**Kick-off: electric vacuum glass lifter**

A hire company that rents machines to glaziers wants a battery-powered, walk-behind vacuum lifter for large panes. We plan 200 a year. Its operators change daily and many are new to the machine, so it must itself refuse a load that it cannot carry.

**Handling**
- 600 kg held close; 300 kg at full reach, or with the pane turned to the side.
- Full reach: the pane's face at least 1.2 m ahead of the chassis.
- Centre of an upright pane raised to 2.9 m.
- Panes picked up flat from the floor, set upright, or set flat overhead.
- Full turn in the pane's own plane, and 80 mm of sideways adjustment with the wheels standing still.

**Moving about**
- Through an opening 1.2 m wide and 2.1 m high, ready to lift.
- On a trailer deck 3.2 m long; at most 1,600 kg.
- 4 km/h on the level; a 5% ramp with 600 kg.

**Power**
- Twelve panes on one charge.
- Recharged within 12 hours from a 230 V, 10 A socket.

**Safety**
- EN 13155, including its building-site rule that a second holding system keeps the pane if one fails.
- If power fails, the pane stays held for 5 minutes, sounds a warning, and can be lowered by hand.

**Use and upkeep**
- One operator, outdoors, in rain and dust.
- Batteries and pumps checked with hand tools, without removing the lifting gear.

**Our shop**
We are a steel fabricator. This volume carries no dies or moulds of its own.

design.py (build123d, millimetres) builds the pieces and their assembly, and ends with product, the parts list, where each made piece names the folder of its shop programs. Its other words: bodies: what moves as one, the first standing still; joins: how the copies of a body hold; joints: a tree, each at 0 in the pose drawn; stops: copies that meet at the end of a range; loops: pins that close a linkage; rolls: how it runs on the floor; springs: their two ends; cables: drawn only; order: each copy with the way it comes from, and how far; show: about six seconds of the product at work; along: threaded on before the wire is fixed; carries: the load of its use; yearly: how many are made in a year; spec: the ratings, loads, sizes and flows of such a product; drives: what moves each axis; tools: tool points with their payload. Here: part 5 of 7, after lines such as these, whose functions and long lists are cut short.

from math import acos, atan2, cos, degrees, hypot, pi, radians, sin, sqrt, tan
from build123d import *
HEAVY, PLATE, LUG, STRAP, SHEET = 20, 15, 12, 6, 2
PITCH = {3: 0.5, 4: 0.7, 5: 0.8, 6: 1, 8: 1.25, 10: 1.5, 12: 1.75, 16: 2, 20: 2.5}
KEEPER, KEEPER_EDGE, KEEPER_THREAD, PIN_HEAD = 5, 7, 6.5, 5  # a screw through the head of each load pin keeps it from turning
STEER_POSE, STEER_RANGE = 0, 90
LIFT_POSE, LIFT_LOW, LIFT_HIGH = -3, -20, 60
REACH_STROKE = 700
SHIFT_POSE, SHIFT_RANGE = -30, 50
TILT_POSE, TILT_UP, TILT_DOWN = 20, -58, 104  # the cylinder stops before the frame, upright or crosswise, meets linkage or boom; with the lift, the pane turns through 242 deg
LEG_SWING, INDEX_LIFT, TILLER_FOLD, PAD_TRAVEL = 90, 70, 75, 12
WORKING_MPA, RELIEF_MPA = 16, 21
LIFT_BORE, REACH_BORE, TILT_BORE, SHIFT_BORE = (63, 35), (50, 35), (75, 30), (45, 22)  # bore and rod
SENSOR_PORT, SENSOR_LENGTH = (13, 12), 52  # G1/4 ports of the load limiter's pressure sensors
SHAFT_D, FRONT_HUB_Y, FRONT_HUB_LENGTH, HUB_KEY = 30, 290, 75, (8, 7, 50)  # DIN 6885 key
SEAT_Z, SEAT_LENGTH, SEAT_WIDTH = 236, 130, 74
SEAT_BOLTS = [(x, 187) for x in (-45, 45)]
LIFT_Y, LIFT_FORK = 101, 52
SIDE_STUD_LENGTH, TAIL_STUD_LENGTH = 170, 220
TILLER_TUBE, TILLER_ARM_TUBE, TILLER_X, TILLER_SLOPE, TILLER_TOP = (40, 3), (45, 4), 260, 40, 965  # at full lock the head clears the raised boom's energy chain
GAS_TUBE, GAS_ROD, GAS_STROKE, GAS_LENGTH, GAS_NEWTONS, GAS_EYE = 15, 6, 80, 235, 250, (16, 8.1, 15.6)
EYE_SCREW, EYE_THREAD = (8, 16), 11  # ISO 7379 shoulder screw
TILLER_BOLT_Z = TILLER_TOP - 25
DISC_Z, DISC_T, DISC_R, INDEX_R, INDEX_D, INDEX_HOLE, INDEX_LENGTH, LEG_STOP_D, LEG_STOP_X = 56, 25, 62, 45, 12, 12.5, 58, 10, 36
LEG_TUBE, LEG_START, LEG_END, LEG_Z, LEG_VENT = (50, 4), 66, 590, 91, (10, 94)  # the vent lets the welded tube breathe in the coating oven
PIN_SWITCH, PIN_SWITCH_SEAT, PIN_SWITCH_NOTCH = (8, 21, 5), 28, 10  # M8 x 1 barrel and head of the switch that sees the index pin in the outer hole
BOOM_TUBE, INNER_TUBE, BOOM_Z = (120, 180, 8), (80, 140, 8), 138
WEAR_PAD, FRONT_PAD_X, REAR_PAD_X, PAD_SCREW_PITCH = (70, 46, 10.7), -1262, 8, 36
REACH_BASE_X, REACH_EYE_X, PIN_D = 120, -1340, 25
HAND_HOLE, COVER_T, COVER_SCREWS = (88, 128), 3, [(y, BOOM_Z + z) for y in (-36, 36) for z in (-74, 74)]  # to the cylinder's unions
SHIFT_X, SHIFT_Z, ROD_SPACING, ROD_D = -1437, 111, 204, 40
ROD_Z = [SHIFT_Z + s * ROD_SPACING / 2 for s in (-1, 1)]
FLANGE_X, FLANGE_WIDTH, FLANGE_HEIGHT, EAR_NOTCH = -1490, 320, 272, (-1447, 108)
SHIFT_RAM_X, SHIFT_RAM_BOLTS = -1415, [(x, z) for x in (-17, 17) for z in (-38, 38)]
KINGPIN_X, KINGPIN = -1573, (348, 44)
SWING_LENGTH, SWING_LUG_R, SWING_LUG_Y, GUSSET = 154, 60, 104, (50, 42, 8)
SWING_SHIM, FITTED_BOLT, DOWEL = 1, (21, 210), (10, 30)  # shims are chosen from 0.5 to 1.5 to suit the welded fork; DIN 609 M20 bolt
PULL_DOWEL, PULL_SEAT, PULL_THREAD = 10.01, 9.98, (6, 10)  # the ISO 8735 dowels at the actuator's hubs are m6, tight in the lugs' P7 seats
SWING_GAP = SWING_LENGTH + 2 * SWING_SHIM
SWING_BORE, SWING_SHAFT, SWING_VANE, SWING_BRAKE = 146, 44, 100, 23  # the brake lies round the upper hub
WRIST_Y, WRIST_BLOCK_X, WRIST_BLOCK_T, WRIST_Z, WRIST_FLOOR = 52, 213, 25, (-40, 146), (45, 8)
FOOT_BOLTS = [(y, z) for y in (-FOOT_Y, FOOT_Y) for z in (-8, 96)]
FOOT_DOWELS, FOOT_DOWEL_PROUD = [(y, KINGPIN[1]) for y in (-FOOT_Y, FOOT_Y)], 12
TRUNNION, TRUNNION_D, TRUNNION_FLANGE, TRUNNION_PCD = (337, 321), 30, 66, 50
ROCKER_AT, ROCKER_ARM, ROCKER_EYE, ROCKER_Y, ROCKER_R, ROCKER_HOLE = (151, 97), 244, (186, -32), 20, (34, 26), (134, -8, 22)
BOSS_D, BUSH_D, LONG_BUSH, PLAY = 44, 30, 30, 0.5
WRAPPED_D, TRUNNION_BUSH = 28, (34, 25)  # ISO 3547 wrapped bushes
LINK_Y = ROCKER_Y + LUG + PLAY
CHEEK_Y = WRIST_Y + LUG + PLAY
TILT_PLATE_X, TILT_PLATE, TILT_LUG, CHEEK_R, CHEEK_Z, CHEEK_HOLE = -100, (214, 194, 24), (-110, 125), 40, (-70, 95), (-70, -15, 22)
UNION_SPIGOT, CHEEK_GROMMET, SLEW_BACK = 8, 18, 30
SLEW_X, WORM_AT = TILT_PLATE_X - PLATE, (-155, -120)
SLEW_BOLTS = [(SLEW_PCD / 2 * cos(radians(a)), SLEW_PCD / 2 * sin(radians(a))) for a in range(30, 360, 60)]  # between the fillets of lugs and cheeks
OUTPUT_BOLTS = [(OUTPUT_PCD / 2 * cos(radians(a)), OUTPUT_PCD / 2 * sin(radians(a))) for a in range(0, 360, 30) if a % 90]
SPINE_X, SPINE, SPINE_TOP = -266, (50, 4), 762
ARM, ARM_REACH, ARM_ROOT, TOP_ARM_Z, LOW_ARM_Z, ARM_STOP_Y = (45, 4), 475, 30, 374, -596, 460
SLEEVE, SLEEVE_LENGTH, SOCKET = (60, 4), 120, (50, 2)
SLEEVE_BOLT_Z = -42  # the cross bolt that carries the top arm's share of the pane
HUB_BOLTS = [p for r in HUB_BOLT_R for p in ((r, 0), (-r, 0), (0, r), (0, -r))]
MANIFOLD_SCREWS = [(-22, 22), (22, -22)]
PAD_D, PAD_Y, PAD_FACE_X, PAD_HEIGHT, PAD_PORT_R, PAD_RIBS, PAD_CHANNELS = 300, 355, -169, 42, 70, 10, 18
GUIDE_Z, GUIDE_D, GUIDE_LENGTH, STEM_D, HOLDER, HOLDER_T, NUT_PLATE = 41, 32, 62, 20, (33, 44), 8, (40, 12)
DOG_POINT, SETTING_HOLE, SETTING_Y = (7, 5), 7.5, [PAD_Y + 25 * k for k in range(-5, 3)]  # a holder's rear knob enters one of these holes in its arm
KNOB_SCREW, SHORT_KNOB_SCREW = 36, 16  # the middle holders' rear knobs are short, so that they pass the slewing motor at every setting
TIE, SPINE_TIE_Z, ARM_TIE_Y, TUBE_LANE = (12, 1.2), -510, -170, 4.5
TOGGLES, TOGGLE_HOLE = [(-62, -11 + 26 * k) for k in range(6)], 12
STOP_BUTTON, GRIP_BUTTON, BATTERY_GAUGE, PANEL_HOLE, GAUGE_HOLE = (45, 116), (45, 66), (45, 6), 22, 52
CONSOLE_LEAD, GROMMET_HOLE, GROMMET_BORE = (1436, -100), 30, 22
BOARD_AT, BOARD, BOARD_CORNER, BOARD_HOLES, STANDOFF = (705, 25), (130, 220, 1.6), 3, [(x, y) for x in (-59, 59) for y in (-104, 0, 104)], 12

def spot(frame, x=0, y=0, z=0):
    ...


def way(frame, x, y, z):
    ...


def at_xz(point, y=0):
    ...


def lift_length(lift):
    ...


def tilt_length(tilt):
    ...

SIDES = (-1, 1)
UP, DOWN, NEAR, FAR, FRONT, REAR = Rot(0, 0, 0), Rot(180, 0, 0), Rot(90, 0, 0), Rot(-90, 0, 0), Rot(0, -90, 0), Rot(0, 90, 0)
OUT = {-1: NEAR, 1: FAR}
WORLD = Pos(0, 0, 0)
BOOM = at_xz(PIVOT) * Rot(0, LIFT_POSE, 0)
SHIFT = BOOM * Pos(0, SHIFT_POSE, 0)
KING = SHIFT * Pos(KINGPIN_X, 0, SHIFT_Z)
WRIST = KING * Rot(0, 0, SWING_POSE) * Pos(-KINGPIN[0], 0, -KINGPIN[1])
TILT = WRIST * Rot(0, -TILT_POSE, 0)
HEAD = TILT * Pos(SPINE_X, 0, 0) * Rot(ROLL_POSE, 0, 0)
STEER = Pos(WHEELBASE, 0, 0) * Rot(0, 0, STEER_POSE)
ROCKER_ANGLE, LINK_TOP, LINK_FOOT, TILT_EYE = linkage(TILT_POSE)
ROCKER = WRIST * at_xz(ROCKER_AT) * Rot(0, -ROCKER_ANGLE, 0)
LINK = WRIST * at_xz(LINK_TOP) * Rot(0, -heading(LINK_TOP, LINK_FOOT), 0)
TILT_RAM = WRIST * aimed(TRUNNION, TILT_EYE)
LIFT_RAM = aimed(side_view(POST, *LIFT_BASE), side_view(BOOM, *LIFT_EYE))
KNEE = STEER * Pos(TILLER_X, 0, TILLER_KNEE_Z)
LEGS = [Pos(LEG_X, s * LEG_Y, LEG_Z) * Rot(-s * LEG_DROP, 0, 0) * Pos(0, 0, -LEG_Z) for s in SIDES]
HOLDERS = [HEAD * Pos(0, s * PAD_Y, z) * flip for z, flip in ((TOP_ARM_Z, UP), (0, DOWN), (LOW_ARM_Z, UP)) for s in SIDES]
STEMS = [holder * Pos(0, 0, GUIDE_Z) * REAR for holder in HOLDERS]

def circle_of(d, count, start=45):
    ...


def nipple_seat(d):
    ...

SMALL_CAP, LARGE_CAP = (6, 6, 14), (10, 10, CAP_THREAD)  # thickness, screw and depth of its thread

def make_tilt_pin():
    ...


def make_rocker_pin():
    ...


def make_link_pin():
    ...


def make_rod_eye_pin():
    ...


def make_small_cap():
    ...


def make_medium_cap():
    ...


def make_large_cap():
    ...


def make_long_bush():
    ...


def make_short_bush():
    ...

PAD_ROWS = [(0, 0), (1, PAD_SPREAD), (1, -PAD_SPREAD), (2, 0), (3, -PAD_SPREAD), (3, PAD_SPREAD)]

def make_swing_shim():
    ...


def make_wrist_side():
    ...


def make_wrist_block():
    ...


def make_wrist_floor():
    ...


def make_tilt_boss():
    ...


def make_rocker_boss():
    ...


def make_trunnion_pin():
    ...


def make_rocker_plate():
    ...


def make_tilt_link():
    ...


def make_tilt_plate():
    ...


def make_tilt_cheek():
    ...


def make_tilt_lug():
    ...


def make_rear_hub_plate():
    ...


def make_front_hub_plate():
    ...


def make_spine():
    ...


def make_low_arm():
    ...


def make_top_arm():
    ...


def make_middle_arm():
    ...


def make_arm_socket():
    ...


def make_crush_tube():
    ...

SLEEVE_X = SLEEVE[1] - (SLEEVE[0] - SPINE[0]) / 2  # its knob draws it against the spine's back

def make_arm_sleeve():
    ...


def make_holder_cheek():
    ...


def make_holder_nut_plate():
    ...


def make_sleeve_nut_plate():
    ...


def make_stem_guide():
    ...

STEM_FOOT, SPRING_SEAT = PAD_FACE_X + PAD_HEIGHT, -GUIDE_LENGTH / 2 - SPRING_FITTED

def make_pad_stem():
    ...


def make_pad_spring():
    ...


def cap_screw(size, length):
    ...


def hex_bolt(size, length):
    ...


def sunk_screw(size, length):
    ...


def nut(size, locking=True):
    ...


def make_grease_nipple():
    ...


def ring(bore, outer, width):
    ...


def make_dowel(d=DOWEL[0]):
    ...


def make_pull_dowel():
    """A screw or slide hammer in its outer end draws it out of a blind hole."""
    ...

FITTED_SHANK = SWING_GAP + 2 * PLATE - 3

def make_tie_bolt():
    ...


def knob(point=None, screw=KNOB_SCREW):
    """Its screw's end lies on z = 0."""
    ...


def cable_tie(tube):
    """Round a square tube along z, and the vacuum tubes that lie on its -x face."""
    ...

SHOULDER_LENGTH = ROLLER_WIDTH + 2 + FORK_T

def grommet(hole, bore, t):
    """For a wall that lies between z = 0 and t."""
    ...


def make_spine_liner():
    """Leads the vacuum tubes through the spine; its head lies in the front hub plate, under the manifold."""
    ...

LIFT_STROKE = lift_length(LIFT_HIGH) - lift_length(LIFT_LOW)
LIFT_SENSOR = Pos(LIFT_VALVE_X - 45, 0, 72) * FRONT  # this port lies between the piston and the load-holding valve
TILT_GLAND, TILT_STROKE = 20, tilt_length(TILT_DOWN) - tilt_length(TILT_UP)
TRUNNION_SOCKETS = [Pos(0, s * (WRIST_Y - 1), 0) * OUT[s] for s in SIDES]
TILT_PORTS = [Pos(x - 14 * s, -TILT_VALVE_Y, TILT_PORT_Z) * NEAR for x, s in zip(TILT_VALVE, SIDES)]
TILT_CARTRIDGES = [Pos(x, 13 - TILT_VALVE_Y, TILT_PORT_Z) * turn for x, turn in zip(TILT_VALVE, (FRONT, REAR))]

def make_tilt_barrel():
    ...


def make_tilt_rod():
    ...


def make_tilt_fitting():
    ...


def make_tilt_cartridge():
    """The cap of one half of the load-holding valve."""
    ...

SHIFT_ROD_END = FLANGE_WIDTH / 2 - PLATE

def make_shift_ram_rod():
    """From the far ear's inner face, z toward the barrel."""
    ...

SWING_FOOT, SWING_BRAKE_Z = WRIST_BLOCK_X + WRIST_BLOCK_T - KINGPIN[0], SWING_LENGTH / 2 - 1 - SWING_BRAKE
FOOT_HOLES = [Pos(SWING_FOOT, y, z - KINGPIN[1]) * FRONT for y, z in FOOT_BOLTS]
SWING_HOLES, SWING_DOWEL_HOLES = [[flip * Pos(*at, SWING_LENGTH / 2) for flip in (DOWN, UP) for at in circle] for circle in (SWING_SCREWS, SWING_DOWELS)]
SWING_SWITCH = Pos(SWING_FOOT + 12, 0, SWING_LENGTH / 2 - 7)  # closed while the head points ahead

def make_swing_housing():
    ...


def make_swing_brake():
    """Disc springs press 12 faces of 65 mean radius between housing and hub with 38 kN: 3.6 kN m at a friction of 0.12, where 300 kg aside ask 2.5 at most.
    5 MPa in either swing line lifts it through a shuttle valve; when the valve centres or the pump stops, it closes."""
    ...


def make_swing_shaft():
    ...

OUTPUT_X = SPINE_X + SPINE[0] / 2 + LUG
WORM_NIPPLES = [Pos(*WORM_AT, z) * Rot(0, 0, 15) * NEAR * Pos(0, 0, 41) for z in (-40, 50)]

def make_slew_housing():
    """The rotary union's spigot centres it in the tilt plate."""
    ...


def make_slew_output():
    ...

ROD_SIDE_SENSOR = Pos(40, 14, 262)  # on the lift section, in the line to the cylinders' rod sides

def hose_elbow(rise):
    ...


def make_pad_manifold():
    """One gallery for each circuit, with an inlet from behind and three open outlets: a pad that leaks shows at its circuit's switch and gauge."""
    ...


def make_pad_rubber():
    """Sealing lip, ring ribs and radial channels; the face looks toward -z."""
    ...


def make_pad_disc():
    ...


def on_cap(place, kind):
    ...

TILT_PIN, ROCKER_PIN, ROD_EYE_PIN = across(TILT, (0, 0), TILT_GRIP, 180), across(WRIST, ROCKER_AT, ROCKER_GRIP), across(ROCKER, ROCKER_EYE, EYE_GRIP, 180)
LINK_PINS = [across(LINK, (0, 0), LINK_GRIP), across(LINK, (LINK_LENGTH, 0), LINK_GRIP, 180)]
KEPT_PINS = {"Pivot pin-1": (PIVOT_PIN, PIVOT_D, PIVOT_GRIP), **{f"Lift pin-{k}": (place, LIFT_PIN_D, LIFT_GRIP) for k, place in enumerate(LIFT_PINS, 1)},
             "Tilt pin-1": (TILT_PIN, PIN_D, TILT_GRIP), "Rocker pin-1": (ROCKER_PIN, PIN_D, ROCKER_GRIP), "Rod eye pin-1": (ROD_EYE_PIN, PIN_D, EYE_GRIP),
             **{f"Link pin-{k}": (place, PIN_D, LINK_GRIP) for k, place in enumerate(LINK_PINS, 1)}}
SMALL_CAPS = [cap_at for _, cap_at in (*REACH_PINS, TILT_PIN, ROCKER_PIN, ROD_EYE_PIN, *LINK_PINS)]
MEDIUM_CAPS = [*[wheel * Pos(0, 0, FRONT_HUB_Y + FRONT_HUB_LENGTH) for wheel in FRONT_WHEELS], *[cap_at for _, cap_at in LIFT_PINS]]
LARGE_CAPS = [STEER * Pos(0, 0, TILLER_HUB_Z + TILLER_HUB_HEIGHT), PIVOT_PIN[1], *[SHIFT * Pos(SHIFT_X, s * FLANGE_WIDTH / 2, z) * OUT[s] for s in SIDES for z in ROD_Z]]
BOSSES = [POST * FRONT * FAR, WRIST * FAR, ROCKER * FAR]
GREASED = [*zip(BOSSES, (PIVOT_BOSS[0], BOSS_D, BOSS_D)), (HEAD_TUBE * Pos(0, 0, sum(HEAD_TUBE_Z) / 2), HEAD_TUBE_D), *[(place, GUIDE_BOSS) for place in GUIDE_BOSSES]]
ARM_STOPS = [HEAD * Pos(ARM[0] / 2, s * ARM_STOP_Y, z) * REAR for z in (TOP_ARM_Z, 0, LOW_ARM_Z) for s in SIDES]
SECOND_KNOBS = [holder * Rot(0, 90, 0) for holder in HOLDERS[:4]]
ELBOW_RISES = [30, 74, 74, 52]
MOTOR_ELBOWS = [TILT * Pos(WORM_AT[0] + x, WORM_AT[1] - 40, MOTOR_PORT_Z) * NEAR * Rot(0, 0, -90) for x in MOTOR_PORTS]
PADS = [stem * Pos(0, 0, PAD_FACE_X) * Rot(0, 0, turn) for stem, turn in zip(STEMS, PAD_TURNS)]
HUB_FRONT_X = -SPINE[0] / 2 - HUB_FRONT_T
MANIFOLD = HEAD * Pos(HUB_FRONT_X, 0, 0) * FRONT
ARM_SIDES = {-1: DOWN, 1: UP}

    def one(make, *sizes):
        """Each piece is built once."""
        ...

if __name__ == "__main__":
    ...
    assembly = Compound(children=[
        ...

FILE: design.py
        SHIFT * Pos(SHIFT_RAM_X, SHIFT_ROD_END, SHIFT_Z) * NEAR * make_shift_ram_rod(),  # Shift piston rod-1
        SHIFT * Pos(SHIFT_RAM_X, FLANGE_WIDTH / 2, SHIFT_Z) * FAR * one(nut, 16),  # Piston rod nut-1
        KING * make_swing_shaft(),  # Swing shaft-1
        *[KING * flip * Pos(0, 0, SWING_LENGTH / 2) * one(make_swing_shim) for flip in (DOWN, UP)],  # Swing shim
        *[KING * place * Pos(0, 0, -DOWEL[1] / 2) * one(make_pull_dowel) for place in SWING_DOWEL_HOLES],  # Swing dowel
        *[KING * place * Pos(0, 0, SWING_SHIM + PLATE) * one(sunk_screw, 12, 30) for place in SWING_HOLES],  # Swing screw
        KING * Pos(0, 0, SWING_GAP / 2 + PLATE) * make_tie_bolt(),  # Tie bolt-1
        KING * DOWN * Pos(0, 0, SWING_GAP / 2 + PLATE) * one(nut, 20, False),  # Tie nut-1
        # wrist
        WRIST * at_xz(KINGPIN) * make_swing_housing(),  # Swing housing-1
        WRIST * at_xz(KINGPIN) * Pos(0, 0, SWING_BRAKE_Z) * make_swing_brake(),  # Swing brake-1
        WRIST * at_xz(KINGPIN) * SWING_SWITCH * ring(0, 14, 16),  # Swing switch-1
        *[WRIST * Pos(0, s * (WRIST_Y + LUG / 2), 0) * one(make_wrist_side) for s in SIDES],  # Wrist side
        WRIST * Pos(WRIST_BLOCK_X, 0, 0) * make_wrist_block(),  # Wrist block-1
        WRIST * Pos(0, 0, WRIST_Z[0] + 2) * make_wrist_floor(),  # Wrist floor-1
        BOSSES[1] * make_tilt_boss(),  # Tilt boss-1
        *[WRIST * Pos(WRIST_BLOCK_X, y, z) * FRONT * one(cap_screw, 16, 50) for y, z in FOOT_BOLTS],  # Foot screw
        *[WRIST * Pos(WRIST_BLOCK_X + WRIST_BLOCK_T + FOOT_DOWEL_PROUD, y, z) * FRONT * one(make_dowel) for y, z in FOOT_DOWELS],  # Foot dowel
        *[frame * Pos(0, s * y, 0) * OUT[s] * one(make_long_bush) for frame, y in ((WRIST, WRIST_Y + LUG), (ROCKER, WRIST_Y - PLAY)) for s in SIDES],  # Long bush
        *[WRIST * at_xz(TRUNNION, s * (WRIST_Y + LUG)) * OUT[s] * one(make_trunnion_pin) for s in SIDES],  # Trunnion pin
        *[WRIST * at_xz(TRUNNION, s * (WRIST_Y + LUG + STRAP)) * OUT[s] * Pos(*at) * one(cap_screw, 6, 16) for s in SIDES for at in circle_of(TRUNNION_PCD, 4)],  # Trunnion screw
        TILT_RAM * make_tilt_barrel(),  # Tilt barrel-1
        TILT_RAM * Pos(-tilt_length(TILT_POSE), 0, 0) * make_tilt_rod(),  # Tilt rod-1
        *[TILT_RAM * place * DOWN * one(ring, TRUNNION_D, *TRUNNION_BUSH) for place in TRUNNION_SOCKETS],  # Trunnion bush
        *[TILT_RAM * place * one(make_tilt_fitting) for place in TILT_PORTS],  # Tilt fitting
        *[TILT_RAM * place * one(make_tilt_cartridge) for place in TILT_CARTRIDGES],  # Tilt cartridge
        TILT_RAM * Pos(-tilt_length(TILT_POSE), PLAY - ROCKER_Y, 0) * FAR * ring(PIN_D, WRAPPED_D, 2 * (ROCKER_Y - PLAY)),  # Rod eye bush-1
        *[ROCKER * Pos(0, s * (ROCKER_Y + LUG / 2), 0) * one(make_rocker_plate) for s in SIDES],  # Rocker plate
        BOSSES[2] * make_rocker_boss(),  # Rocker boss-1
        *[WRIST * at_xz(at, s * (ROCKER_Y + LUG)) * OUT[s] * one(make_short_bush) for at in (LINK_TOP, LINK_FOOT) for s in SIDES],  # Short bush
        *[LINK * Pos(0, s * (LINK_Y + LUG / 2), 0) * one(make_tilt_link) for s in SIDES],  # Tilt link
        TILT_PIN[0] * make_tilt_pin(),  # Tilt pin-1
        ROCKER_PIN[0] * make_rocker_pin(),  # Rocker pin-1
        ROD_EYE_PIN[0] * make_rod_eye_pin(),  # Rod eye pin-1
        *[place * one(make_link_pin) for place, _ in LINK_PINS],  # Link pin
        # tilt bracket
        TILT * Pos(TILT_PLATE_X, 0, 0) * make_tilt_plate(),  # Tilt plate-1
        *[TILT * Pos(0, s * (CHEEK_Y + LUG / 2), 0) * one(make_tilt_cheek) for s in SIDES],  # Tilt cheek
        *[TILT * Pos(0, s * (ROCKER_Y + LUG / 2), 0) * one(make_tilt_lug) for s in SIDES],  # Tilt lug
        TILT * at_xz(CHEEK_HOLE, -CHEEK_Y) * NEAR * grommet(CHEEK_HOLE[2], CHEEK_GROMMET, LUG),  # Cheek grommet-1
        TILT * make_slew_housing(),  # Slew housing-1
        *[place * one(hose_elbow, ELBOW_RISES[0]) for place in MOTOR_ELBOWS],  # Motor elbow
        *[TILT * place * one(make_grease_nipple) for place in WORM_NIPPLES],  # Slew nipple
        *[TILT * Pos(TILT_PLATE_X, y, z) * REAR * one(cap_screw, 12, 35) for y, z in SLEW_BOLTS],  # Slew screw
        # pad frame
        HEAD * Pos(-SPINE_X, 0, 0) * make_slew_output(),  # Slew output-1
        HEAD * Pos(SPINE[0] / 2, 0, 0) * make_rear_hub_plate(),  # Rear hub plate-1
        *[HEAD * Pos(SPINE[0] / 2, y, z) * FRONT * one(cap_screw, 12, 30) for y, z in OUTPUT_BOLTS],  # Output screw
        HEAD * Pos(-SPINE[0] / 2, 0, 0) * make_front_hub_plate(),  # Front hub plate-1
        *[HEAD * Pos(HUB_FRONT_X, y, z) * FRONT * one(hex_bolt, 12, 70) for y, z in HUB_BOLTS],  # Hub bolt
        *[HEAD * Pos(SPINE[0] / 2, y, z) * FRONT * one(make_crush_tube) for y, z in HUB_BOLTS],  # Crush tube
        HEAD * make_spine(),  # Spine-1
        HEAD * Pos(SPINE[0] / 2, 0, 0) * FRONT * make_spine_liner(),  # Spine liner-1
        HEAD * Pos(0, 0, LOW_ARM_Z) * make_low_arm(),  # Low arm-1
        *[HEAD * ARM_SIDES[s] * one(make_arm_socket) for s in SIDES],  # Arm socket
        *[HEAD * ARM_SIDES[s] * one(make_middle_arm) for s in SIDES],  # Middle arm
        HEAD * Pos(SLEEVE_X, 0, TOP_ARM_Z) * make_arm_sleeve(),  # Arm sleeve-1
        HEAD * Pos(SLEEVE_X - SLEEVE[0] / 2 - NUT_PLATE[1], 0, TOP_ARM_Z) * make_sleeve_nut_plate(),  # Sleeve nut plate-1
        HEAD * Pos(0, -SLEEVE[0] / 2, TOP_ARM_Z + SLEEVE_BOLT_Z) * NEAR * one(hex_bolt, 12, 80),  # Sleeve bolt-1
        HEAD * Pos(0, SLEEVE[0] / 2, TOP_ARM_Z + SLEEVE_BOLT_Z) * FAR * one(nut, 12),  # Sleeve nut-1
        *[HEAD * Pos(0, 0, TOP_ARM_Z) * ARM_SIDES[s] * one(make_top_arm) for s in SIDES],  # Top arm
        *[place * one(hex_bolt, 8, 55) for place in ARM_STOPS],  # Arm stop
        *[place * Pos(0, 0, -ARM[0]) * DOWN * one(nut, 8) for place in ARM_STOPS],  # Arm stop nut
        MANIFOLD * make_pad_manifold(),  # Pad manifold-1
        *[MANIFOLD * Pos(z, y, 20) * one(cap_screw, 5, 25) for y, z in MANIFOLD_SCREWS],  # Manifold screw
        *[holder * Pos(0, s * (GUIDE_D + HOLDER_T) / 2, 0) * one(make_holder_cheek) for holder in HOLDERS for s in SIDES],  # Holder cheek
        *[holder * Pos(ARM[0] / 2 + 1.5, 0, 0) * one(make_holder_nut_plate) for holder in HOLDERS + SECOND_KNOBS],  # Holder nut plate
        *[stem * one(make_stem_guide) for stem in STEMS],  # Stem guide
        *[holder * Pos(ARM[0] / 2, 0, 0) * REAR * one(knob, DOG_POINT) for holder in HOLDERS[:2] + HOLDERS[4:]],  # Locking knob
        *[holder * Pos(ARM[0] / 2, 0, 0) * REAR * one(knob, DOG_POINT, SHORT_KNOB_SCREW) for holder in HOLDERS[2:4]],  # Short locking knob
        *[holder * Pos(ARM[0] / 2, 0, 0) * REAR * one(knob) for holder in SECOND_KNOBS],  # Star knob
        HEAD * Pos(-SPINE[0] / 2, 0, TOP_ARM_Z) * FRONT * one(knob),  # Star knob-5
        HEAD * Pos(0, 0, SPINE_TIE_Z) * cable_tie(SPINE),  # Spine tie-1
        HEAD * Pos(0, ARM_TIE_Y, LOW_ARM_Z) * FAR * cable_tie(ARM),  # Arm tie-1
        *[stem * one(make_pad_stem) for stem in STEMS],  # Pad stem
        *[stem * Pos(0, 0, SPRING_SEAT) * one(make_pad_spring) for stem in STEMS],  # Pad spring
        *[stem * Pos(0, 0, GUIDE_LENGTH / 2) * one(ring, 17, 30, 3) for stem in STEMS],  # Stem washer
        *[stem * Pos(0, 0, GUIDE_LENGTH / 2 + 3) * one(nut, 16) for stem in STEMS],  # Stem nut
        *[pad * one(make_pad_disc) for pad in PADS],  # Pad disc
        *[pad * one(make_pad_rubber) for pad in PADS],  # Pad rubber
        # grease nipples, and the caps that keep pins, rods and hubs
        *[place * nipple_seat(d) * one(make_grease_nipple) for place, d in GREASED],  # Grease nipple
        *[place * Pos(d / 2 + KEEPER_EDGE, 0, grip + PIN_HEAD) * one(sunk_screw, KEEPER, 10) for (place, _), d, grip in KEPT_PINS.values()],  # Keeper screw
        *[place * one(make_small_cap) for place in SMALL_CAPS],  # Small cap
        *[place * one(make_medium_cap) for place in MEDIUM_CAPS],  # Medium cap
        *[place * one(make_large_cap) for place in LARGE_CAPS],  # Large cap
        *[on_cap(place, SMALL_CAP) * one(sunk_screw, 6, 16) for place in SMALL_CAPS],  # Small cap screw
        *[on_cap(place, LARGE_CAP) * one(sunk_screw, 10, 25) for place in MEDIUM_CAPS + LARGE_CAPS],  # Large cap screw
    ])


# ================================================================ product
def copies(name, first, last=None):
    """Copies 1 to first, or first to last."""
    return [f"{name}-{k}" for k in (range(first, last + 1) if last else range(1, first + 1))]


def each(k, *names):
    return [f"{name}-{k}" for name in names]


def made(material, finish, *names):
    return {name: {"folder": name.lower().replace(" ", "_"), "material": material, "finish": finish} for name in names}


def bought(what, finish, kg, material="steel", threads=None):
    return {"bought": what, "finish": finish, "material": material, "grams": round(kg * 1000, 1), **({"threads": threads} if threads else {})}


def threads(size, depth, *places, male=False, pitch=None):
    return [{"male": male, "d": size, "pitch": pitch or PITCH[size], "from": spot(place), "to": spot(place, z=-depth)} for place in places]


def joined(how, *families):
    """Each family is one copy and those that it is joined to."""
    return [[first, other, how] for first, *others in families for other in others]


def put(what, direction=None, travel=60):
    step = {"put": [what] if isinstance(what, str) else list(what)}
    return {**step, "from": list(direction), "travel": travel} if direction else step


def put_along(what, *moves):
    return {"put": [what] if isinstance(what, str) else list(what), "path": [[round(length * v, 3) for v in direction] for direction, length in moves]}


def group(name, first, *steps):
    return {"group": name, "steps": [put(first), *steps]}


def axes(frame):
    """The six directions of a frame: front, rear, near, far, down, up."""
    return [way(frame, *[s * (k == n) for n in range(3)]) for k in range(3) for s in SIDES]


def hinge(name, on, frame, axis, limits=None, pose=0, **more):
    return {"name": name, "type": "hinge", "on": on, "moves": more.pop("moves", name), "at": spot(frame), "axis": way(frame, *axis),
            **({"range": [round(v - pose, 2) for v in limits]} if limits else {}), **more}


def slide(*how, **more):
    return {**hinge(*how, **more), "type": "slide"}


def stops(joint, low, high):
    return [{"joint": joint["name"], "at": at, "between": pair} for at, pair in zip(joint["range"], (low, high))]


S355, SHEET_STEEL, C45, PIN_STEEL = "structural steel S355", "steel DC01", "steel C45", "alloy steel 42CrMo4"
MAGENTA, BLACK, ZINC, BRIGHT, RUBBER = "#b0287f paint", "black paint", "zinc steel", "steel", "black rubber"
TRANSAXLE = "transaxle gear motor 24 V 1200 W, 40:1, for 2000 kg, with differential and 12 N m brake"
TILLER_UNIT = "tiller head with butterfly throttle, belly button, horn, loop grips and a tilt switch that brakes within 10 deg of upright and of fully down"
GAS_STRUT = f"gas spring {GAS_TUBE}/{GAS_ROD}, stroke {GAS_STROKE}, {GAS_LENGTH} between eyes, {GAS_NEWTONS} N, damped"
LIFT_CYLINDER, REACH_CYLINDER, TILT_CYLINDER, SHIFT_CYLINDER = [
    f"hydraulic {kind}cylinder {bore}/{rod} x {stroke:.0f}, {RELIEF_MPA} MPa, with load-holding valve{more}" for kind, (bore, rod), stroke, more in (
        ("", LIFT_BORE, LIFT_STROKE, ", emergency lowering valve, sensor port and PTFE-lined eyes"), ("", REACH_BORE, REACH_STROKE, ""), ("trunnion ", TILT_BORE, TILT_STROKE, " and PTFE-lined bushes"),
        ("flange ", SHIFT_BORE, 2 * SHIFT_RANGE, ""))]
SWING_ML = pi / 8 * (SWING_BORE**2 - SWING_SHAFT**2) * SWING_VANE / 1000
SWING_ACTUATOR = f"hydraulic vane rotary actuator 180 deg, {SWING_ML:.0f} cm3, {RELIEF_MPA} MPa, with bearings, end stops, load-holding valve, spring-applied multi-disc brake 3.6 kN m and centre switch"
SLEW_DRIVE = "worm slewing drive 62:1 with orbital hydraulic motor 32 cm3 and two-way rotary union"
VALVE_STACK = "valve manifold, four 4/3 solenoid cartridges size 08, open to the tank at rest, 24 V 22 W, with throttles and hose elbows"
ENERGY_CHAIN = "energy chain 56 x 64, pitch 63, harnessed with hoses, tubes and leads"
VACUUM_PAD = "vacuum pad 300, NBR on aluminium, M16"
FRONT_WHEEL, REAR_WHEEL = "solid rubber wheel 375 x 140 on steel rim, 4 x 100", "solid rubber wheel 335 x 100 on steel rim, 4 x 100"
FINE, PIPE_PITCH = 1, 25.4 / 19
PANEL_THREAD = threads(PANEL_HOLE, 16, WORLD, male=True, pitch=FINE)

PIECES = {
    **made(S355, MAGENTA, "Main plate", "Floor plate", "Battery cleat", "Bulkhead", "Bumper", "Tow eye", "Axle seat", "Fork pocket", "Left sill", "Right sill", "Sill nut plate", "Side frame", "Tower plate",
           "Deck", "Tail plate", "Head tube", "Steering stop", "Post front", "Post rear", "Post side", "Foot cover", "Pivot boss", "Base lug", "Console arm", "Console strut",
           "Leg tongue", "Leg end", "Leg tube", "Inner roller cheek", "Outer roller cheek", "Roller bridge",
           "Boom tube", "Collar strap", "Collar cheek", "Boom end", "Boom ear", "Ear ring", "Lift gusset", "Cross beam", "Beam lug", "Hook plate", "Hook bar",
           "Boom cover", "Shift flange", "Near shift ear", "Far shift ear", "Swing lug", "Swing gusset", "Wrist side", "Wrist block", "Wrist floor", "Tilt boss",
           "Rocker plate", "Rocker boss", "Tilt link", "Tilt plate", "Tilt cheek", "Tilt lug", "Rear hub plate", "Front hub plate", "Arm socket"),
    **made(SHEET_STEEL, MAGENTA, "Hood crown", "Left shoulder", "Right shoulder", "Hood front", "Left hood side", "Right hood side", "Left door", "Right door", "Lid", "Seam flange"),
    **made("mild steel S235", ZINC, "Side ballast", "Tail ballast", "Battery clamp", "Small cap", "Medium cap", "Large cap", "Hub spacer", "Tiller spacer", "Shelf", "Crush tube"),
    **made(SHEET_STEEL, ZINC, "Left ballast cover", "Right ballast cover", "Tail cover"),
    **made(S355, ZINC, "Leg bracket", "Index disc", "Inner tube", "Carriage back", "Carriage side", "Guide boss", "Spine", "Low arm", "Middle arm", "Top arm", "Arm sleeve", "Sleeve nut plate"),
    **made(S355, BLACK, "Spindle", "Rear axle", "Steering finger", "Tiller hub", "Tiller arm", "Tiller cheek", "Tiller stop", "Tiller stem", "Tiller boss", "Tiller lug", "Valve plate", "Holder cheek", "Holder nut plate", "Stem guide"),
    **made(SHEET_STEEL, BLACK, "Console box", "Chain tray"),
    **made("stainless steel 304", "stainless steel", "Console panel", "Pad shim", "Swing shim"),
    **made(C45, "blackened steel", "Front hub", "Rear hub"),
    **made(PIN_STEEL, ZINC, "Pivot pin", "Lift pin", "Reach base pin", "Reach eye pin", "Tilt pin", "Rocker pin", "Link pin", "Rod eye pin", "Trunnion pin", "Leg stop", "Pad stem"),
    **made(PIN_STEEL, "chrome", "Shift rod"),
    **made("phosphor bronze", "bronze", "Pivot bush", "Shift bush", "Long bush"),

    **made("acetal (POM)", "white plastic", "Roller", "Front wear pad", "Rear wear pad"),
    **made("spring steel", ZINC, "Pad spring"),
    **made("FR4", "green", "Valve board"),
    **{name: {"bought": size} for name, size in {
        "Hood screw": "ISO7380 M6x8", "Side ballast bolt": f"ROD M16x{SIDE_STUD_LENGTH}", "Tail ballast bolt": f"ROD M16x{TAIL_STUD_LENGTH}", "Ballast nut": "ISO7040 M16", "Axle bolt": "ISO4762 M12x35",
        "Wheel bolt": "ISO4017 M12x20", "Tiller screw": "ISO4762 M8x16", "Hub inner ring": "BEARING 6206", "Hub outer ring": "BEARING 6206", "Axle nut": "ISO7040 M20",
        "Leg bolt": "ISO4017 M12x50", "Hinge bolt": "ISO4017 M20x90", "Hinge nut": "ISO7040 M20", "Power unit screw": "ISO4762 M8x20",
        "Pump screw": "ISO4762 M6x16", "Shelf screw": "ISO4762 M8x16", "Unit screw": "ISO4762 M5x8", "Board screw": "ISO7045 M3x6", "Console bolt": "ISO7380 M8x16",
        "Panel screw": "ISO7380 M4x6", "Collar screw": "ISO7380 M8x25", "Tank screw": "ISO7380 M8x16", "Vacuum block screw": "ISO4762 M6x12",
        "Tray screw": "ISO7380 M8x16", "Anchor screw": "ISO4762 M6x25", "Wear pad screw": "ISO10642 M6x16", "Valve plate bolt": "ISO4762 M10x25", "Stack bolt": "ISO4017 M8x80",
        "Chain bolt": "ISO4762 M8x60", "Shift cylinder screw": "ISO4762 M8x30", "Piston rod nut": "ISO7040 M16", "Swing screw": "ISO10642 M12x30",
        "Tie nut": "ISO4032 M20", "Foot screw": "ISO4762 M16x50", "Trunnion screw": "ISO4762 M6x16", "Slew screw": "ISO4762 M12x35", "Output screw": "ISO4762 M12x30",
        "Hub bolt": "ISO4017 M12x70", "Arm stop": "ISO4017 M8x55", "Manifold screw": "ISO4762 M5x25", "Stem washer": "ISO7089 M16", "Stem nut": "ISO7040 M16",
        "Sleeve bolt": "ISO4017 M12x80", "Sleeve nut": "ISO7040 M12", "Arm stop nut": "ISO7040 M8", "Anchor nut": "ISO7040 M6", "Clinch nut": "CLINCH M4",
        "Inlet screw": "ISO4762 M5x12", "Earth screw": "ISO4762 M5x10", "Knee bolt": "ISO4017 M12x80", "Knee nut": "ISO7040 M12", "Axle washer": "ISO7089 M20",
        "Leg switch screw": "ISO10642 M4x16", "Boom sensor screw": "ISO4762 M6x12", "Wire eye screw": "ISO4762 M10x25", "Boom cover screw": "ISO7380 M6x10", "Foot dowel": "ISO2338 10x30",
        "Keeper screw": "ISO10642 M5x10",
        "Small cap screw": "ISO10642 M6x16", "Large cap screw": "ISO10642 M10x25"}.items()},
    "Transaxle": bought(TRANSAXLE, "dark grey paint", 27, "aluminium", threads(12, 26, *[Pos(x, s * y, SEAT_Z) for s in SIDES for x, y in SEAT_BOLTS])),
    "Half shaft": bought(TRANSAXLE, BRIGHT, 1.7, threads=threads(10, 22, Pos(0, 0, FRONT_HUB_Y + FRONT_HUB_LENGTH - 1))),
    "Hub key": bought("parallel key DIN 6885 A 8 x 7 x 50", BRIGHT, 0.02),
    "Tiller key": bought("parallel key DIN 6885 A 12 x 8 x 45", BRIGHT, 0.03),
    "Front rim": bought(FRONT_WHEEL, "white paint", 4.5), "Front tyre": bought(FRONT_WHEEL, RUBBER, 10.5, "rubber"),
    "Rear rim": bought(REAR_WHEEL, "white paint", 2.6), "Rear tyre": bought(REAR_WHEEL, RUBBER, 6.5, "rubber"),
    "Steering cone": bought("tapered roller bearing 32010, 50 x 80 x 20", BRIGHT, 0.26),
    "Steering cup": bought("tapered roller bearing 32010, 50 x 80 x 20", BRIGHT, 0.13),
    "Steering seal": bought("radial shaft seal 58 x 80 x 8, NBR", RUBBER, 0.03, "rubber"),
    "Rod wiper": bought("rod wiper 40 x 48 x 4, NBR", RUBBER, 0.004, "rubber"),
    "Short bush": bought("PTFE-lined wrapped bush ISO 3547, 25 x 28 x 12", BRIGHT, 0.012),
    "Thrust washer": bought("acetal thrust washer 13 x 40 x 2.3", "dark grey plastic", 0.004, "acetal (POM)"),
    "Gas strut tube": bought(GAS_STRUT, BLACK, 0.07), "Gas strut rod": bought(GAS_STRUT, "blackened steel", 0.04),
    "Eye screw": bought("shoulder screw ISO 7379 8 x 16, M6", "blackened steel", 0.014, threads=threads(6, EYE_THREAD, WORLD, male=True)),
    "Tie bolt": bought("fitted bolt DIN 609 M20 x 210, class 10.9", ZINC, 0.63, threads=threads(20, FITTED_BOLT[1] - FITTED_SHANK, Pos(0, 0, -FITTED_SHANK), male=True)),
    "Swing dowel": bought("pull dowel pin ISO 8735 10 x 30, with M6 inside thread", BRIGHT, 0.016, threads=threads(*PULL_THREAD, Pos(0, 0, DOWEL[1]))),
    "Seam seal": bought("closed-cell EPDM foam tape 16 x 8, self-adhesive", RUBBER, 0.01, "foam"),
    "Tiller head": bought(TILLER_UNIT, "#a9a9a0 plastic", 1.5, "PA6", threads(8, 18, Pos(TILLER_TUBE[0] / 2 - TILLER_TUBE[1], 0, TILLER_BOLT_Z - TILLER_TOP) * REAR)),
    "Throttle": bought(TILLER_UNIT, "#e8961e plastic", 0.04, "PA6"),
    "Tiller grip": bought(TILLER_UNIT, "black plastic", 0.3, "PA6"),
    "Belly button": bought(TILLER_UNIT, "#c0281e plastic", 0.05, "PA6"),
    **{name: bought(TILLER_UNIT, "#e8961e plastic", 0.01, "PA6") for name in ("Horn button", "Creep button")},
    "Roller axle": bought("shoulder screw ISO 7379 16 x M12", ZINC, 0.12, threads=threads(12, 16, Pos(0, 0, -SHOULDER_LENGTH), male=True)),
    "Grease nipple": bought("grease nipple DIN 71412 A M6", ZINC, 0.003, threads=threads(6, 5.5, WORLD, male=True)),
    "Index pin": bought(f"T-handled locking pin {INDEX_D} x {INDEX_LENGTH}", "blackened steel", 0.25),
    "Battery": bought("sealed lead battery 12 V 120 Ah", "dark grey plastic", 36, "ABS"),
    "Battery bolt": bought("battery hold-down bolt M8 x 260", ZINC, 0.11, threads=threads(8, 40, Pos(0, 0, -220), male=True)),
    "Power unit": bought("hydraulic power unit 24 V 2000 W, 7 L/min at 8 MPa and 5 at 16, relief valve 21 MPa, 5 L tank, proportional flow valve, two 4/3 sections, open to the tank at rest", BLACK, 27,
                         threads=threads(*SENSOR_PORT, ROD_SIDE_SENSOR, pitch=PIPE_PITCH)),
    "Vacuum pump": bought("diaphragm vacuum pump 24 V 60 W, 28 L/min, to -90 kPa, with check valve", "dark grey paint", 1.9, "aluminium", threads(13, 10, Pos(0, 0, 104), pitch=PIPE_PITCH)),
    "Vacuum filter": bought("vacuum filter with water trap bowl, G1/4 for 8 mm tube", "grey plastic", 0.09, "PC", threads(13, 8, WORLD, male=True, pitch=PIPE_PITCH)),
    **{f"{place} grommet": bought(f"rubber grommet {GROMMET_HOLE} x {GROMMET_BORE} x {t}", RUBBER, 0.004, "rubber") for place, t in (("Console", SHEET), ("Boom", COVER_T))},
    "Cheek grommet": bought(f"rubber grommet {CHEEK_HOLE[2]} x {CHEEK_GROMMET} x {LUG}", RUBBER, 0.003, "rubber"),
    **{name: bought(f"cable tie {TIE[0]} wide, on a {tube[0]} mm tube", "black plastic", 0.004, "PA6") for name, tube in (("Spine tie", SPINE), ("Arm tie", ARM))},
    "Edge trim": bought("rubber grommet strip for 20 mm plate", RUBBER, 0.05, "rubber"),
    "Spine liner": bought("flanged rubber sleeve 26 x 22 x 58", RUBBER, 0.01, "rubber"),
    "Main fuse": bought("fuse 200 A with 20 A and 30 A tap fuses, in covered holder", "black plastic", 0.15, "PA6"),
    "Contactor": bought("main contactor 24 V 200 A", "black plastic", 0.6, "PA6"),
    "Battery isolator": bought("battery isolator switch 24 V 250 A, with removable handle", "#c0281e plastic", 0.25, "PA6"),
    "Traction controller": bought("brushed motor controller 24 V 150 A with brake output", "aluminium", 1.1, "aluminium"),
    "Charger": bought("on-board battery charger 230 V to 24 V 15 A, IP65, with cut-off and overheat protection", "aluminium", 1.9, "aluminium"),
    "Mains inlet": bought("flanged mains inlet 230 V 10 A with earth, fuse and flap, IP44", "blue plastic", 0.08, "PA6"),
    "Earth lug": bought("crimp ring terminal DIN 46234 5-2.5", "copper", 0.001, "copper"),
    "Earth lock washer": bought("toothed lock washer DIN 6797 A 5.3", ZINC, 0.0002),
    "Radio receiver": bought("radio remote receiver 24 V, 12 outputs and stop contact, sold with its handset", "#e8b81e plastic", 0.35, "ABS"),
    "Load limiter": bought("load moment limiter 24 V 3 W, with inclinometer, five 4 to 20 mA inputs, five switch inputs and four safety outputs", "black plastic", 0.4, "ABS"),
    "Pressure sensor": bought("pressure sensor 25 MPa, 0.5%, 4 to 20 mA, G1/4, M12 plug, IP67", "black plastic", 0.06, "stainless steel", threads(SENSOR_PORT[0], SENSOR_PORT[1] - 2, WORLD, male=True, pitch=PIPE_PITCH)),
    "Boom sensor": bought("boom length and angle sensor, draw-wire 1 m, twice 4 to 20 mA, M12 plug, IP67", BLACK, 0.6, "aluminium"),
    "Wire eye": bought("draw-wire end eye for M10", "stainless steel", 0.014, "stainless steel"),
    "Leg switch": bought("flat inductive proximity switch 24 V, range 4 mm, IP67", "#e8961e plastic", 0.02, "PA6"),
    "Pin switch": bought("flush inductive proximity switch M8 x 1, 24 V, range 2 mm, IP67", "stainless steel", 0.015, "stainless steel", threads(*PIN_SWITCH[:2], WORLD, male=True, pitch=FINE)),
    "Alarm battery": bought("battery box with 9 V lithium block and test button", "black plastic", 0.08, "ABS"),
    "Board standoff": bought("hexagon standoff M3 x 12, male and female", "brass", 0.002, "brass", threads(3, 6, WORLD, male=True) + threads(3, 7, Pos(0, 0, STANDOFF))),
    "Function switch": bought("toggle switch (on)-off-(on) 24 V 10 A, M12 bush", "black plastic", 0.025, "PA6", threads(TOGGLE_HOLE, 9 + SHEET, Pos(0, 0, 9), male=True, pitch=FINE)),
    "Switch nut": bought("panel nut M12 x 1", ZINC, 0.002, threads=threads(TOGGLE_HOLE, 3, Pos(0, 0, 3), pitch=FINE)),
    "Stop button": bought("emergency stop button 22 mm, two contacts 24 V 6 A", "#c0281e plastic", 0.06, "PA6", PANEL_THREAD),
    "Key switch": bought("key switch 22 mm, console-off-radio, 24 V 6 A", "black plastic", 0.06, "PA6", PANEL_THREAD),
    "Alarm": bought("flashing buzzer 22 mm, 6 to 28 V 0.5 W", "#c0281e plastic", 0.03, "PC", PANEL_THREAD),
    "Grip button": bought("push button 22 mm, 24 V 6 A", "#2e8b3d plastic", 0.04, "PA6", PANEL_THREAD),
    "Release button": bought("shrouded push button 22 mm, two contacts 24 V 6 A", "#e8b81e plastic", 0.04, "PA6", PANEL_THREAD),
    "Speed knob": bought("potentiometer 10 k with knob, 22 mm, IP65", "black plastic", 0.03, "PA6", PANEL_THREAD),
    "Ring nut": bought("panel nut M22 x 1", "black plastic", 0.002, "PA6", threads(PANEL_HOLE, 6, Pos(0, 0, 6), pitch=FINE)),
    "Battery gauge": bought("battery gauge 52 mm, 24 V", "black plastic", 0.08, "ABS", threads(GAUGE_HOLE, 20, WORLD, male=True, pitch=FINE)),
    "Warning plate": bought("engraved self-adhesive plate 110 x 80 x 1, boom low: watch the hood", "aluminium", 0.024, "aluminium"),
    "Gauge nut": bought("panel nut M52 x 1", "black plastic", 0.008, "PA6", threads(GAUGE_HOLE, 8, Pos(0, 0, 8), pitch=FINE)),
    "Lift barrel": bought(LIFT_CYLINDER, BLACK, 10.5, threads=threads(*SENSOR_PORT, LIFT_SENSOR, pitch=PIPE_PITCH)),
    "Lift rod": bought(LIFT_CYLINDER, "chrome", 5.5), "Lowering knob": bought(LIFT_CYLINDER, BLACK, 0.05),
    "Reach barrel": bought(REACH_CYLINDER, BLACK, 7.5), "Reach rod": bought(REACH_CYLINDER, "chrome", 11),
    "Tilt barrel": bought(TILT_CYLINDER, BLACK, 9), "Tilt rod": bought(TILT_CYLINDER, "chrome", 4),
    "Trunnion bush": bought(TILT_CYLINDER, BRIGHT, 0.04), "Rod eye bush": bought(TILT_CYLINDER, BRIGHT, 0.04), "Tilt fitting": bought(TILT_CYLINDER, "brass", 0.04),
    "Tilt cartridge": bought(TILT_CYLINDER, "brass", 0.04),
    "Shift barrel": bought(SHIFT_CYLINDER, BLACK, 2.6), "Shift valve": bought(SHIFT_CYLINDER, ZINC, 1.8),
    "Shift piston rod": bought(SHIFT_CYLINDER, "chrome", 1.4, threads=threads(16, PLATE + 24, WORLD, male=True)),
    "Swing housing": bought(SWING_ACTUATOR, MAGENTA, 13, threads=threads(16, 28, *FOOT_HOLES)), "Swing brake": bought(SWING_ACTUATOR, MAGENTA, 1.9),
    "Swing shaft": bought(SWING_ACTUATOR, MAGENTA, 5, threads=threads(12, 17, *SWING_HOLES)),
    "Swing switch": bought(SWING_ACTUATOR, "black plastic", 0.02, "PA6"),
    "Slew housing": bought(SLEW_DRIVE, BLACK, 17, "cast iron", threads(12, 26, *[Pos(SLEW_X, y, z) * REAR for y, z in SLEW_BOLTS]) + threads(6, 7, *WORM_NIPPLES)),
    "Slew output": bought(SLEW_DRIVE, BLACK, 7, threads=threads(12, 22, *[Pos(OUTPUT_X, y, z) * FRONT for y, z in OUTPUT_BOLTS])),
    "Motor elbow": bought(SLEW_DRIVE, "brass", 0.1), "Slew nipple": bought(SLEW_DRIVE, ZINC, 0.003, threads=threads(6, 5.5, WORLD, male=True)),
    "Vacuum tank": bought("vacuum reserve tank 2.8 L with feet", BLACK, 4),
    "Vacuum valve block": bought("vacuum valve block, two detented grip and release valves 24 V 8 W, four switches and two gauges", BLACK, 2.1, "aluminium"),
    "Valve stack": bought(VALVE_STACK, BLACK, 8.5),
    **{name: bought(VALVE_STACK, ZINC, 0.1) for name in ("Low elbow", "Middle elbow", "High elbow")},
    "Chain lower run": bought(ENERGY_CHAIN, "black plastic", 1.3, "PA6"), "Chain upper run": bought(ENERGY_CHAIN, "black plastic", 3.4, "PA6"),
    "Pad manifold": bought("vacuum manifold, two circuits of three open outlets for 8 mm tube", "aluminium", 0.18, "aluminium"),
    **{name: bought(f"star knob DIN 6336 M10 x {screw + point} with {'dog' if point else 'cup'} point", "black plastic", kg, threads=threads(10, screw, Pos(0, 0, screw), male=True))
       for name, screw, point, kg in (("Star knob", KNOB_SCREW, 0, 0.05), ("Locking knob", KNOB_SCREW, DOG_POINT[1], 0.05), ("Short locking knob", SHORT_KNOB_SCREW, DOG_POINT[1], 0.04))},
    "Pad disc": bought(VACUUM_PAD, "dark grey paint", 1.2, "aluminium", threads(16, 24, Pos(0, 0, PAD_HEIGHT))),
    "Pad rubber": bought(VACUUM_PAD, "#55504a rubber", 0.8, "rubber"),
}

HANDS, SILLS = {1: "near", 2: "far"}, {1: "Left sill-1", 2: "Right sill-1"}
SIX = range(1, 7)


def caps(size, *numbers):
    first = {"Small": 0, "Medium": 0, "Large": len(MEDIUM_CAPS)}[size]
    return [name for k in numbers for name in (f"{size} cap-{k}", f"{'Small' if size == 'Small' else 'Large'} cap screw-{first + k}")]


def of(k, name, count):
    """The k-th set of so many copies."""
    return copies(name, (k - 1) * count + 1, k * count)


def keeper(*pins):
    return [f"Keeper screw-{list(KEPT_PINS).index(name) + 1}" for name in pins if name in KEPT_PINS]


def kept(*pins):
    return [*pins, *keeper(*pins)]


WEAR_PADS = len(PAD_ROWS)
LOCKING_KNOBS = [*copies("Locking knob", 2), *copies("Short locking knob", 2), *copies("Locking knob", 3, 4)]
TILLER_UNIT_PARTS = [*each(1, "Tiller head", "Belly button", "Horn button"), *[name for k in HANDS for name in each(k, "Throttle", "Tiller grip", "Creep button")]]
TILT_BARREL_PARTS, TILT_ROD_PARTS = ["Tilt barrel-1", *copies("Trunnion bush", 2), *copies("Tilt fitting", 2), *copies("Tilt cartridge", 2)], each(1, "Tilt rod", "Rod eye bush")
BODIES = {
    "chassis": ["Floor plate-1"],
    **{f"{hand} front wheel": [*each(k, "Half shaft", "Hub key", "Front hub", "Front rim", "Front tyre"), *of(k, "Wheel bolt", 4), *caps("Medium", k)] for k, hand in HANDS.items()},
    "steering": [*each(1, "Spindle", "Rear axle", "Steering finger", "Tiller spacer", "Tiller key", "Tiller hub", "Tiller arm", "Tiller stop", "Knee bolt", "Knee nut", "Tiller lug", "Eye screw"),
                 *[name for k in HANDS for name in each(k, "Steering cone", "Tiller cheek", "Thrust washer", "Hub spacer", "Axle washer", "Axle nut")], *copies("Hub inner ring", 4), *caps("Large", 1)],
    "tiller": [*each(1, "Tiller stem", "Tiller boss", "Tiller screw"), *each(2, "Tiller lug", "Eye screw"), *TILLER_UNIT_PARTS],
    "strut rod": ["Gas strut rod-1"],
    "strut tube": ["Gas strut tube-1"],
    **{f"{hand} rear wheel": [*each(k, "Rear hub", "Rear rim", "Rear tyre"), *of(k, "Hub outer ring", 2), *of(k + 2, "Wheel bolt", 4)] for k, hand in HANDS.items()},
    **{f"{hand} leg": each(k, "Leg tongue", "Leg end", "Leg tube", "Inner roller cheek", "Outer roller cheek", "Roller bridge", "Roller axle") for k, hand in HANDS.items()},
    **{f"{hand} roller": [f"Roller-{k}"] for k, hand in HANDS.items()},
    **{f"{hand} index pin": [f"Index pin-{k}"] for k, hand in HANDS.items()},
    "boom": [*each(1, "Boom tube", "Boom end", "Boom cover", "Cross beam", "Hook bar", "Reach barrel", "Reach base pin", "Vacuum valve block", "Chain tray", "Chain lower run", "Boom sensor"),
             *[name for k in HANDS for name in each(k, "Collar strap", "Collar cheek", "Boom ear", "Ear ring", "Lift gusset", "Beam lug", "Hook plate", "Vacuum tank", "Vacuum block screw", "Tray screw",
                                                 "Anchor screw", "Anchor nut", "Boom grommet", "Boom sensor screw")],
             *kept("Pivot pin-1", "Lift pin-2"), *copies("Front wear pad", WEAR_PADS), *copies("Pad shim", WEAR_PADS), *copies("Collar screw", 2 * WEAR_PADS), *copies("Tank screw", 4),
             *copies("Boom cover screw", 4), *caps("Large", 2), *caps("Medium", 4), *caps("Small", 1)],
    **{f"{hand} lift barrel": each(k, "Lift barrel", "Lowering knob", "Pressure sensor") for k, hand in HANDS.items()},
    **{f"{hand} lift rod": [f"Lift rod-{k}"] for k, hand in HANDS.items()},
    "inner boom": [*each(1, "Inner tube", "Carriage back", "Reach rod", "Reach eye pin", "Valve plate", "Valve stack", "Chain upper run", "Shift barrel", "Shift valve", "Wire eye", "Wire eye screw"),
                   *[name for k in HANDS for name in each(k, "Carriage side", "Guide boss", "Valve plate bolt", "Low elbow", "Middle elbow", "Chain bolt")], *copies("Grease nipple", 5, 6),
                   *[name for k in range(1, 5) for name in each(k, "Shift bush", "Rod wiper", "High elbow", "Stack bolt", "Shift cylinder screw")],
                   *copies("Rear wear pad", WEAR_PADS), *copies("Wear pad screw", 2 * WEAR_PADS), *of(2, "Pad shim", WEAR_PADS), *caps("Small", 2)],
    "shift frame": [*each(1, "Shift flange", "Near shift ear", "Far shift ear", "Shift piston rod", "Piston rod nut", "Swing shaft", "Tie bolt", "Tie nut"), *copies("Swing lug", 2),
                    *copies("Swing shim", 2), *copies("Swing dowel", 4), *copies("Swing gusset", 4), *copies("Shift rod", 2), *copies("Swing screw", 12), *caps("Large", 3, 4, 5, 6)],
    "wrist": [*each(1, "Swing housing", "Swing brake", "Swing switch", "Wrist block", "Wrist floor", "Tilt boss"), *kept("Rocker pin-1"), *copies("Wrist side", 2), *copies("Foot screw", 4), *copies("Foot dowel", 2),
              *copies("Long bush", 2), *copies("Trunnion pin", 2), *copies("Trunnion screw", 8), "Grease nipple-2", *caps("Small", 4)],
    "tilt barrel": TILT_BARREL_PARTS,
    "tilt rod": TILT_ROD_PARTS,
    "rocker": [*copies("Rocker plate", 2), "Rocker boss-1", "Grease nipple-3", *copies("Long bush", 3, 4), *copies("Short bush", 2), *kept("Rod eye pin-1"), *caps("Small", 5)],
    "links": [*copies("Tilt link", 2), *kept(*copies("Link pin", 2)), *caps("Small", 6, 7)],
    "tilt bracket": [*each(1, "Tilt plate", "Slew housing", "Cheek grommet"), *kept("Tilt pin-1"), *copies("Tilt cheek", 2), *copies("Tilt lug", 2), *copies("Motor elbow", 2),
                     *copies("Short bush", 3, 4), *copies("Slew screw", 6), *copies("Slew nipple", 2), *caps("Small", 3)],
    "pad frame": [*each(1, "Slew output", "Rear hub plate", "Front hub plate", "Spine", "Low arm", "Arm sleeve", "Sleeve nut plate", "Sleeve bolt", "Sleeve nut", "Pad manifold", "Spine liner"),
                  *copies("Output screw", 8), *copies("Hub bolt", 8), *copies("Crush tube", 8), *copies("Holder nut plate", 10), *each(1, "Spine tie", "Arm tie"),
                  *[name for k in HANDS for name in each(k, "Arm socket", "Middle arm", "Top arm", "Manifold screw")], *copies("Holder cheek", 12), *copies("Star knob", 5),
                  *[name for k in SIX for name in each(k, "Arm stop", "Arm stop nut", "Stem guide", "Pad spring")], *LOCKING_KNOBS],
    **{f"pad {k}": each(k, "Pad stem", "Stem washer", "Stem nut", "Pad disc", "Pad rubber") for k in SIX},
}

# Welds are MIG, laid before the coating. Screws of class 8.8 or better that have no lock nut, the ballast studs and the pad stems are set with thread locker.
JOINS = [
    *joined("weld", ["Floor plate-1", "Bulkhead-1", "Fork pocket-1", *copies("Battery cleat", 2)], ["Head tube-1", "Deck-1", "Deck-2"], ["Tail plate-1", "Deck-1", "Deck-2"], ["Post front-1", *copies("Base lug", 4)],
            ["Console arm-1", "Post rear-1", *copies("Console strut", 2)], ["Deck-1", *copies("Steering stop", 2)], ["Bumper-1", *copies("Tow eye", 2)],
            ["Hood crown-1", "Left shoulder-1", "Right shoulder-1", "Hood front-1"], ["Left hood side-1", "Left shoulder-1", "Hood front-1"], ["Right hood side-1", "Right shoulder-1", "Hood front-1"],
            ["Seam flange-1", "Hood crown-1", "Left shoulder-1", "Right shoulder-1"], ["Seam flange-2", "Lid-1"], ["Spindle-1", "Rear axle-1", "Steering finger-1"],
            ["Tiller arm-1", "Tiller hub-1", "Tiller lug-1", *copies("Tiller cheek", 2)], ["Tiller stop-1", *copies("Tiller cheek", 2)], ["Tiller stem-1", "Tiller boss-1", "Tiller lug-2"],
            ["Boom tube-1", "Boom end-1"], ["Carriage back-1", "Inner tube-1", *copies("Carriage side", 2)],
            ["Shift flange-1", "Near shift ear-1", "Far shift ear-1", *copies("Swing lug", 2), *copies("Swing gusset", 4)], ["Wrist block-1", "Wrist floor-1"],
            ["Spine-1", "Low arm-1"], ["Arm sleeve-1", "Sleeve nut plate-1", *copies("Top arm", 2)]),
    *[join for k in HANDS for join in joined(
        "weld", [f"Main plate-{k}", *each(1, "Floor plate", "Bulkhead", "Bumper", "Fork pocket"), f"Axle seat-{k}", SILLS[k]], [SILLS[k], "Fork pocket-1", "Bulkhead-1", f"Sill nut plate-{k}"],
        [f"Side frame-{k}", SILLS[k], "Bulkhead-1"], [f"Tower plate-{k}", *each(1, "Bulkhead", "Deck", "Tail plate", "Post front", "Post rear"), "Deck-2"],
        [f"Post side-{k}", *each(1, "Post front", "Post rear", "Pivot boss")], [f"Foot cover-{k}", "Post front-1", "Post rear-1"],
        each(k, "Leg bracket", "Index disc"), each(k, "Leg end", "Leg tongue"), each(k, "Leg tube", "Leg end", "Inner roller cheek"), each(k, "Roller bridge", "Inner roller cheek", "Outer roller cheek"),
        ["Boom tube-1", *each(k, "Collar strap", "Collar cheek", "Boom ear", "Lift gusset", "Hook plate")], [f"Collar strap-{k}", *copies("Collar cheek", 2)],
        ["Cross beam-1", *each(k, "Lift gusset", "Beam lug")], ["Hook bar-1", f"Hook plate-{k}"], each(k, "Boom ear", "Ear ring"),
        [f"Swing lug-{k}", *of(k, "Swing gusset", 2)], [f"Wrist side-{k}", *each(1, "Wrist block", "Wrist floor", "Tilt boss")], ["Rocker boss-1", f"Rocker plate-{k}"],
        ["Tilt plate-1", *each(k, "Tilt cheek", "Tilt lug")], [f"Guide boss-{k}", *copies("Carriage side", 2)])],
    *[join for k in SIX for cheek in of(k, "Holder cheek", 2) for join in joined("weld", [cheek, *each(k, "Holder nut plate", "Stem guide")])],
    *[join for k in range(1, 5) for join in joined("weld", [f"Holder nut plate-{k + 6}", *of(k, "Holder cheek", 2)])],
    *joined("glue", ["Seam seal-1", "Seam flange-1"], ["Warning plate-1", "Console panel-1"]), *joined("tie", ["Spine tie-1", "Spine-1"], ["Arm tie-1", "Low arm-1"]),
    *joined("press", ["Pivot boss-1", *copies("Pivot bush", 2)], ["Tilt boss-1", *copies("Long bush", 2)], ["Rocker boss-1", *copies("Long bush", 3, 4)],
            ["Head tube-1", *copies("Steering cup", 2), *copies("Steering seal", 2)], ["Spindle-1", "Steering cone-1"], ["Console box-1", *copies("Clinch nut", 4)],
            ["Wrist block-1", *copies("Foot dowel", 2)]),
    *[join for k in HANDS for join in joined(
        "press", [f"Guide boss-{k}", *each(k, "Shift bush", "Rod wiper"), *each(k + 2, "Shift bush", "Rod wiper")], [f"Swing lug-{k}", *of(k, "Swing dowel", 2)],
        each(k, "Rocker plate", "Short bush"), [f"Tilt lug-{k}", f"Short bush-{k + 2}"],
        [f"Index disc-{k}", *of(k, "Leg stop", 2)], [f"Rear hub-{k}", *of(k, "Hub outer ring", 2)])],
]

Y_AXIS, Z_AXIS, OUTWARD = (0, 1, 0), (0, 0, 1), (-1, 0, 0)
STEERING = hinge("steering", "chassis", STEER, Z_AXIS, (-STEER_RANGE, STEER_RANGE), STEER_POSE)
# The gas spring raises a tiller that is let go, and keeps it on its upright stop: 10 N m or more, against 6 of its weight when fully down.
TILLER = hinge("tiller", "steering", KNEE, Y_AXIS, (0, TILLER_FOLD), holds_by=["Gas strut tube-1", "Gas strut rod-1"])
LEG_HINGES = [hinge(f"{hand} leg", "chassis", LEGS[k - 1] * Pos(0, 0, LEG_Z), (0, 0, SIDES[k - 1]), (0, LEG_SWING), holds_by=each(k, "Index pin", "Index disc"), after={f"{hand} index pin": INDEX_LIFT})
              for k, hand in HANDS.items()]
LIFT_SLIDES = [slide(f"{hand} lift rod", f"{hand} lift barrel", LIFT_RAM * Pos(-lift_length(LIFT_POSE) / 2, SIDES[k - 1] * LIFT_Y, 0), OUTWARD,
                     (lift_length(LIFT_LOW), lift_length(LIFT_HIGH)), lift_length(LIFT_POSE)) for k, hand in HANDS.items()]
TELESCOPE = slide("telescope", "boom", BOOM * Pos(FRONT_PAD_X, 0, BOOM_Z), OUTWARD, (0, REACH_STROKE), moves="inner boom")
SIDE_SHIFT = slide("side shift", "inner boom", BOOM * Pos(SHIFT_X, 0, ROD_Z[1]), Y_AXIS, (-SHIFT_RANGE, SHIFT_RANGE), SHIFT_POSE, moves="shift frame")
TILT_SLIDE = slide("tilt rod", "tilt barrel", TILT_RAM, OUTWARD, (tilt_length(TILT_UP), tilt_length(TILT_DOWN)), tilt_length(TILT_POSE))
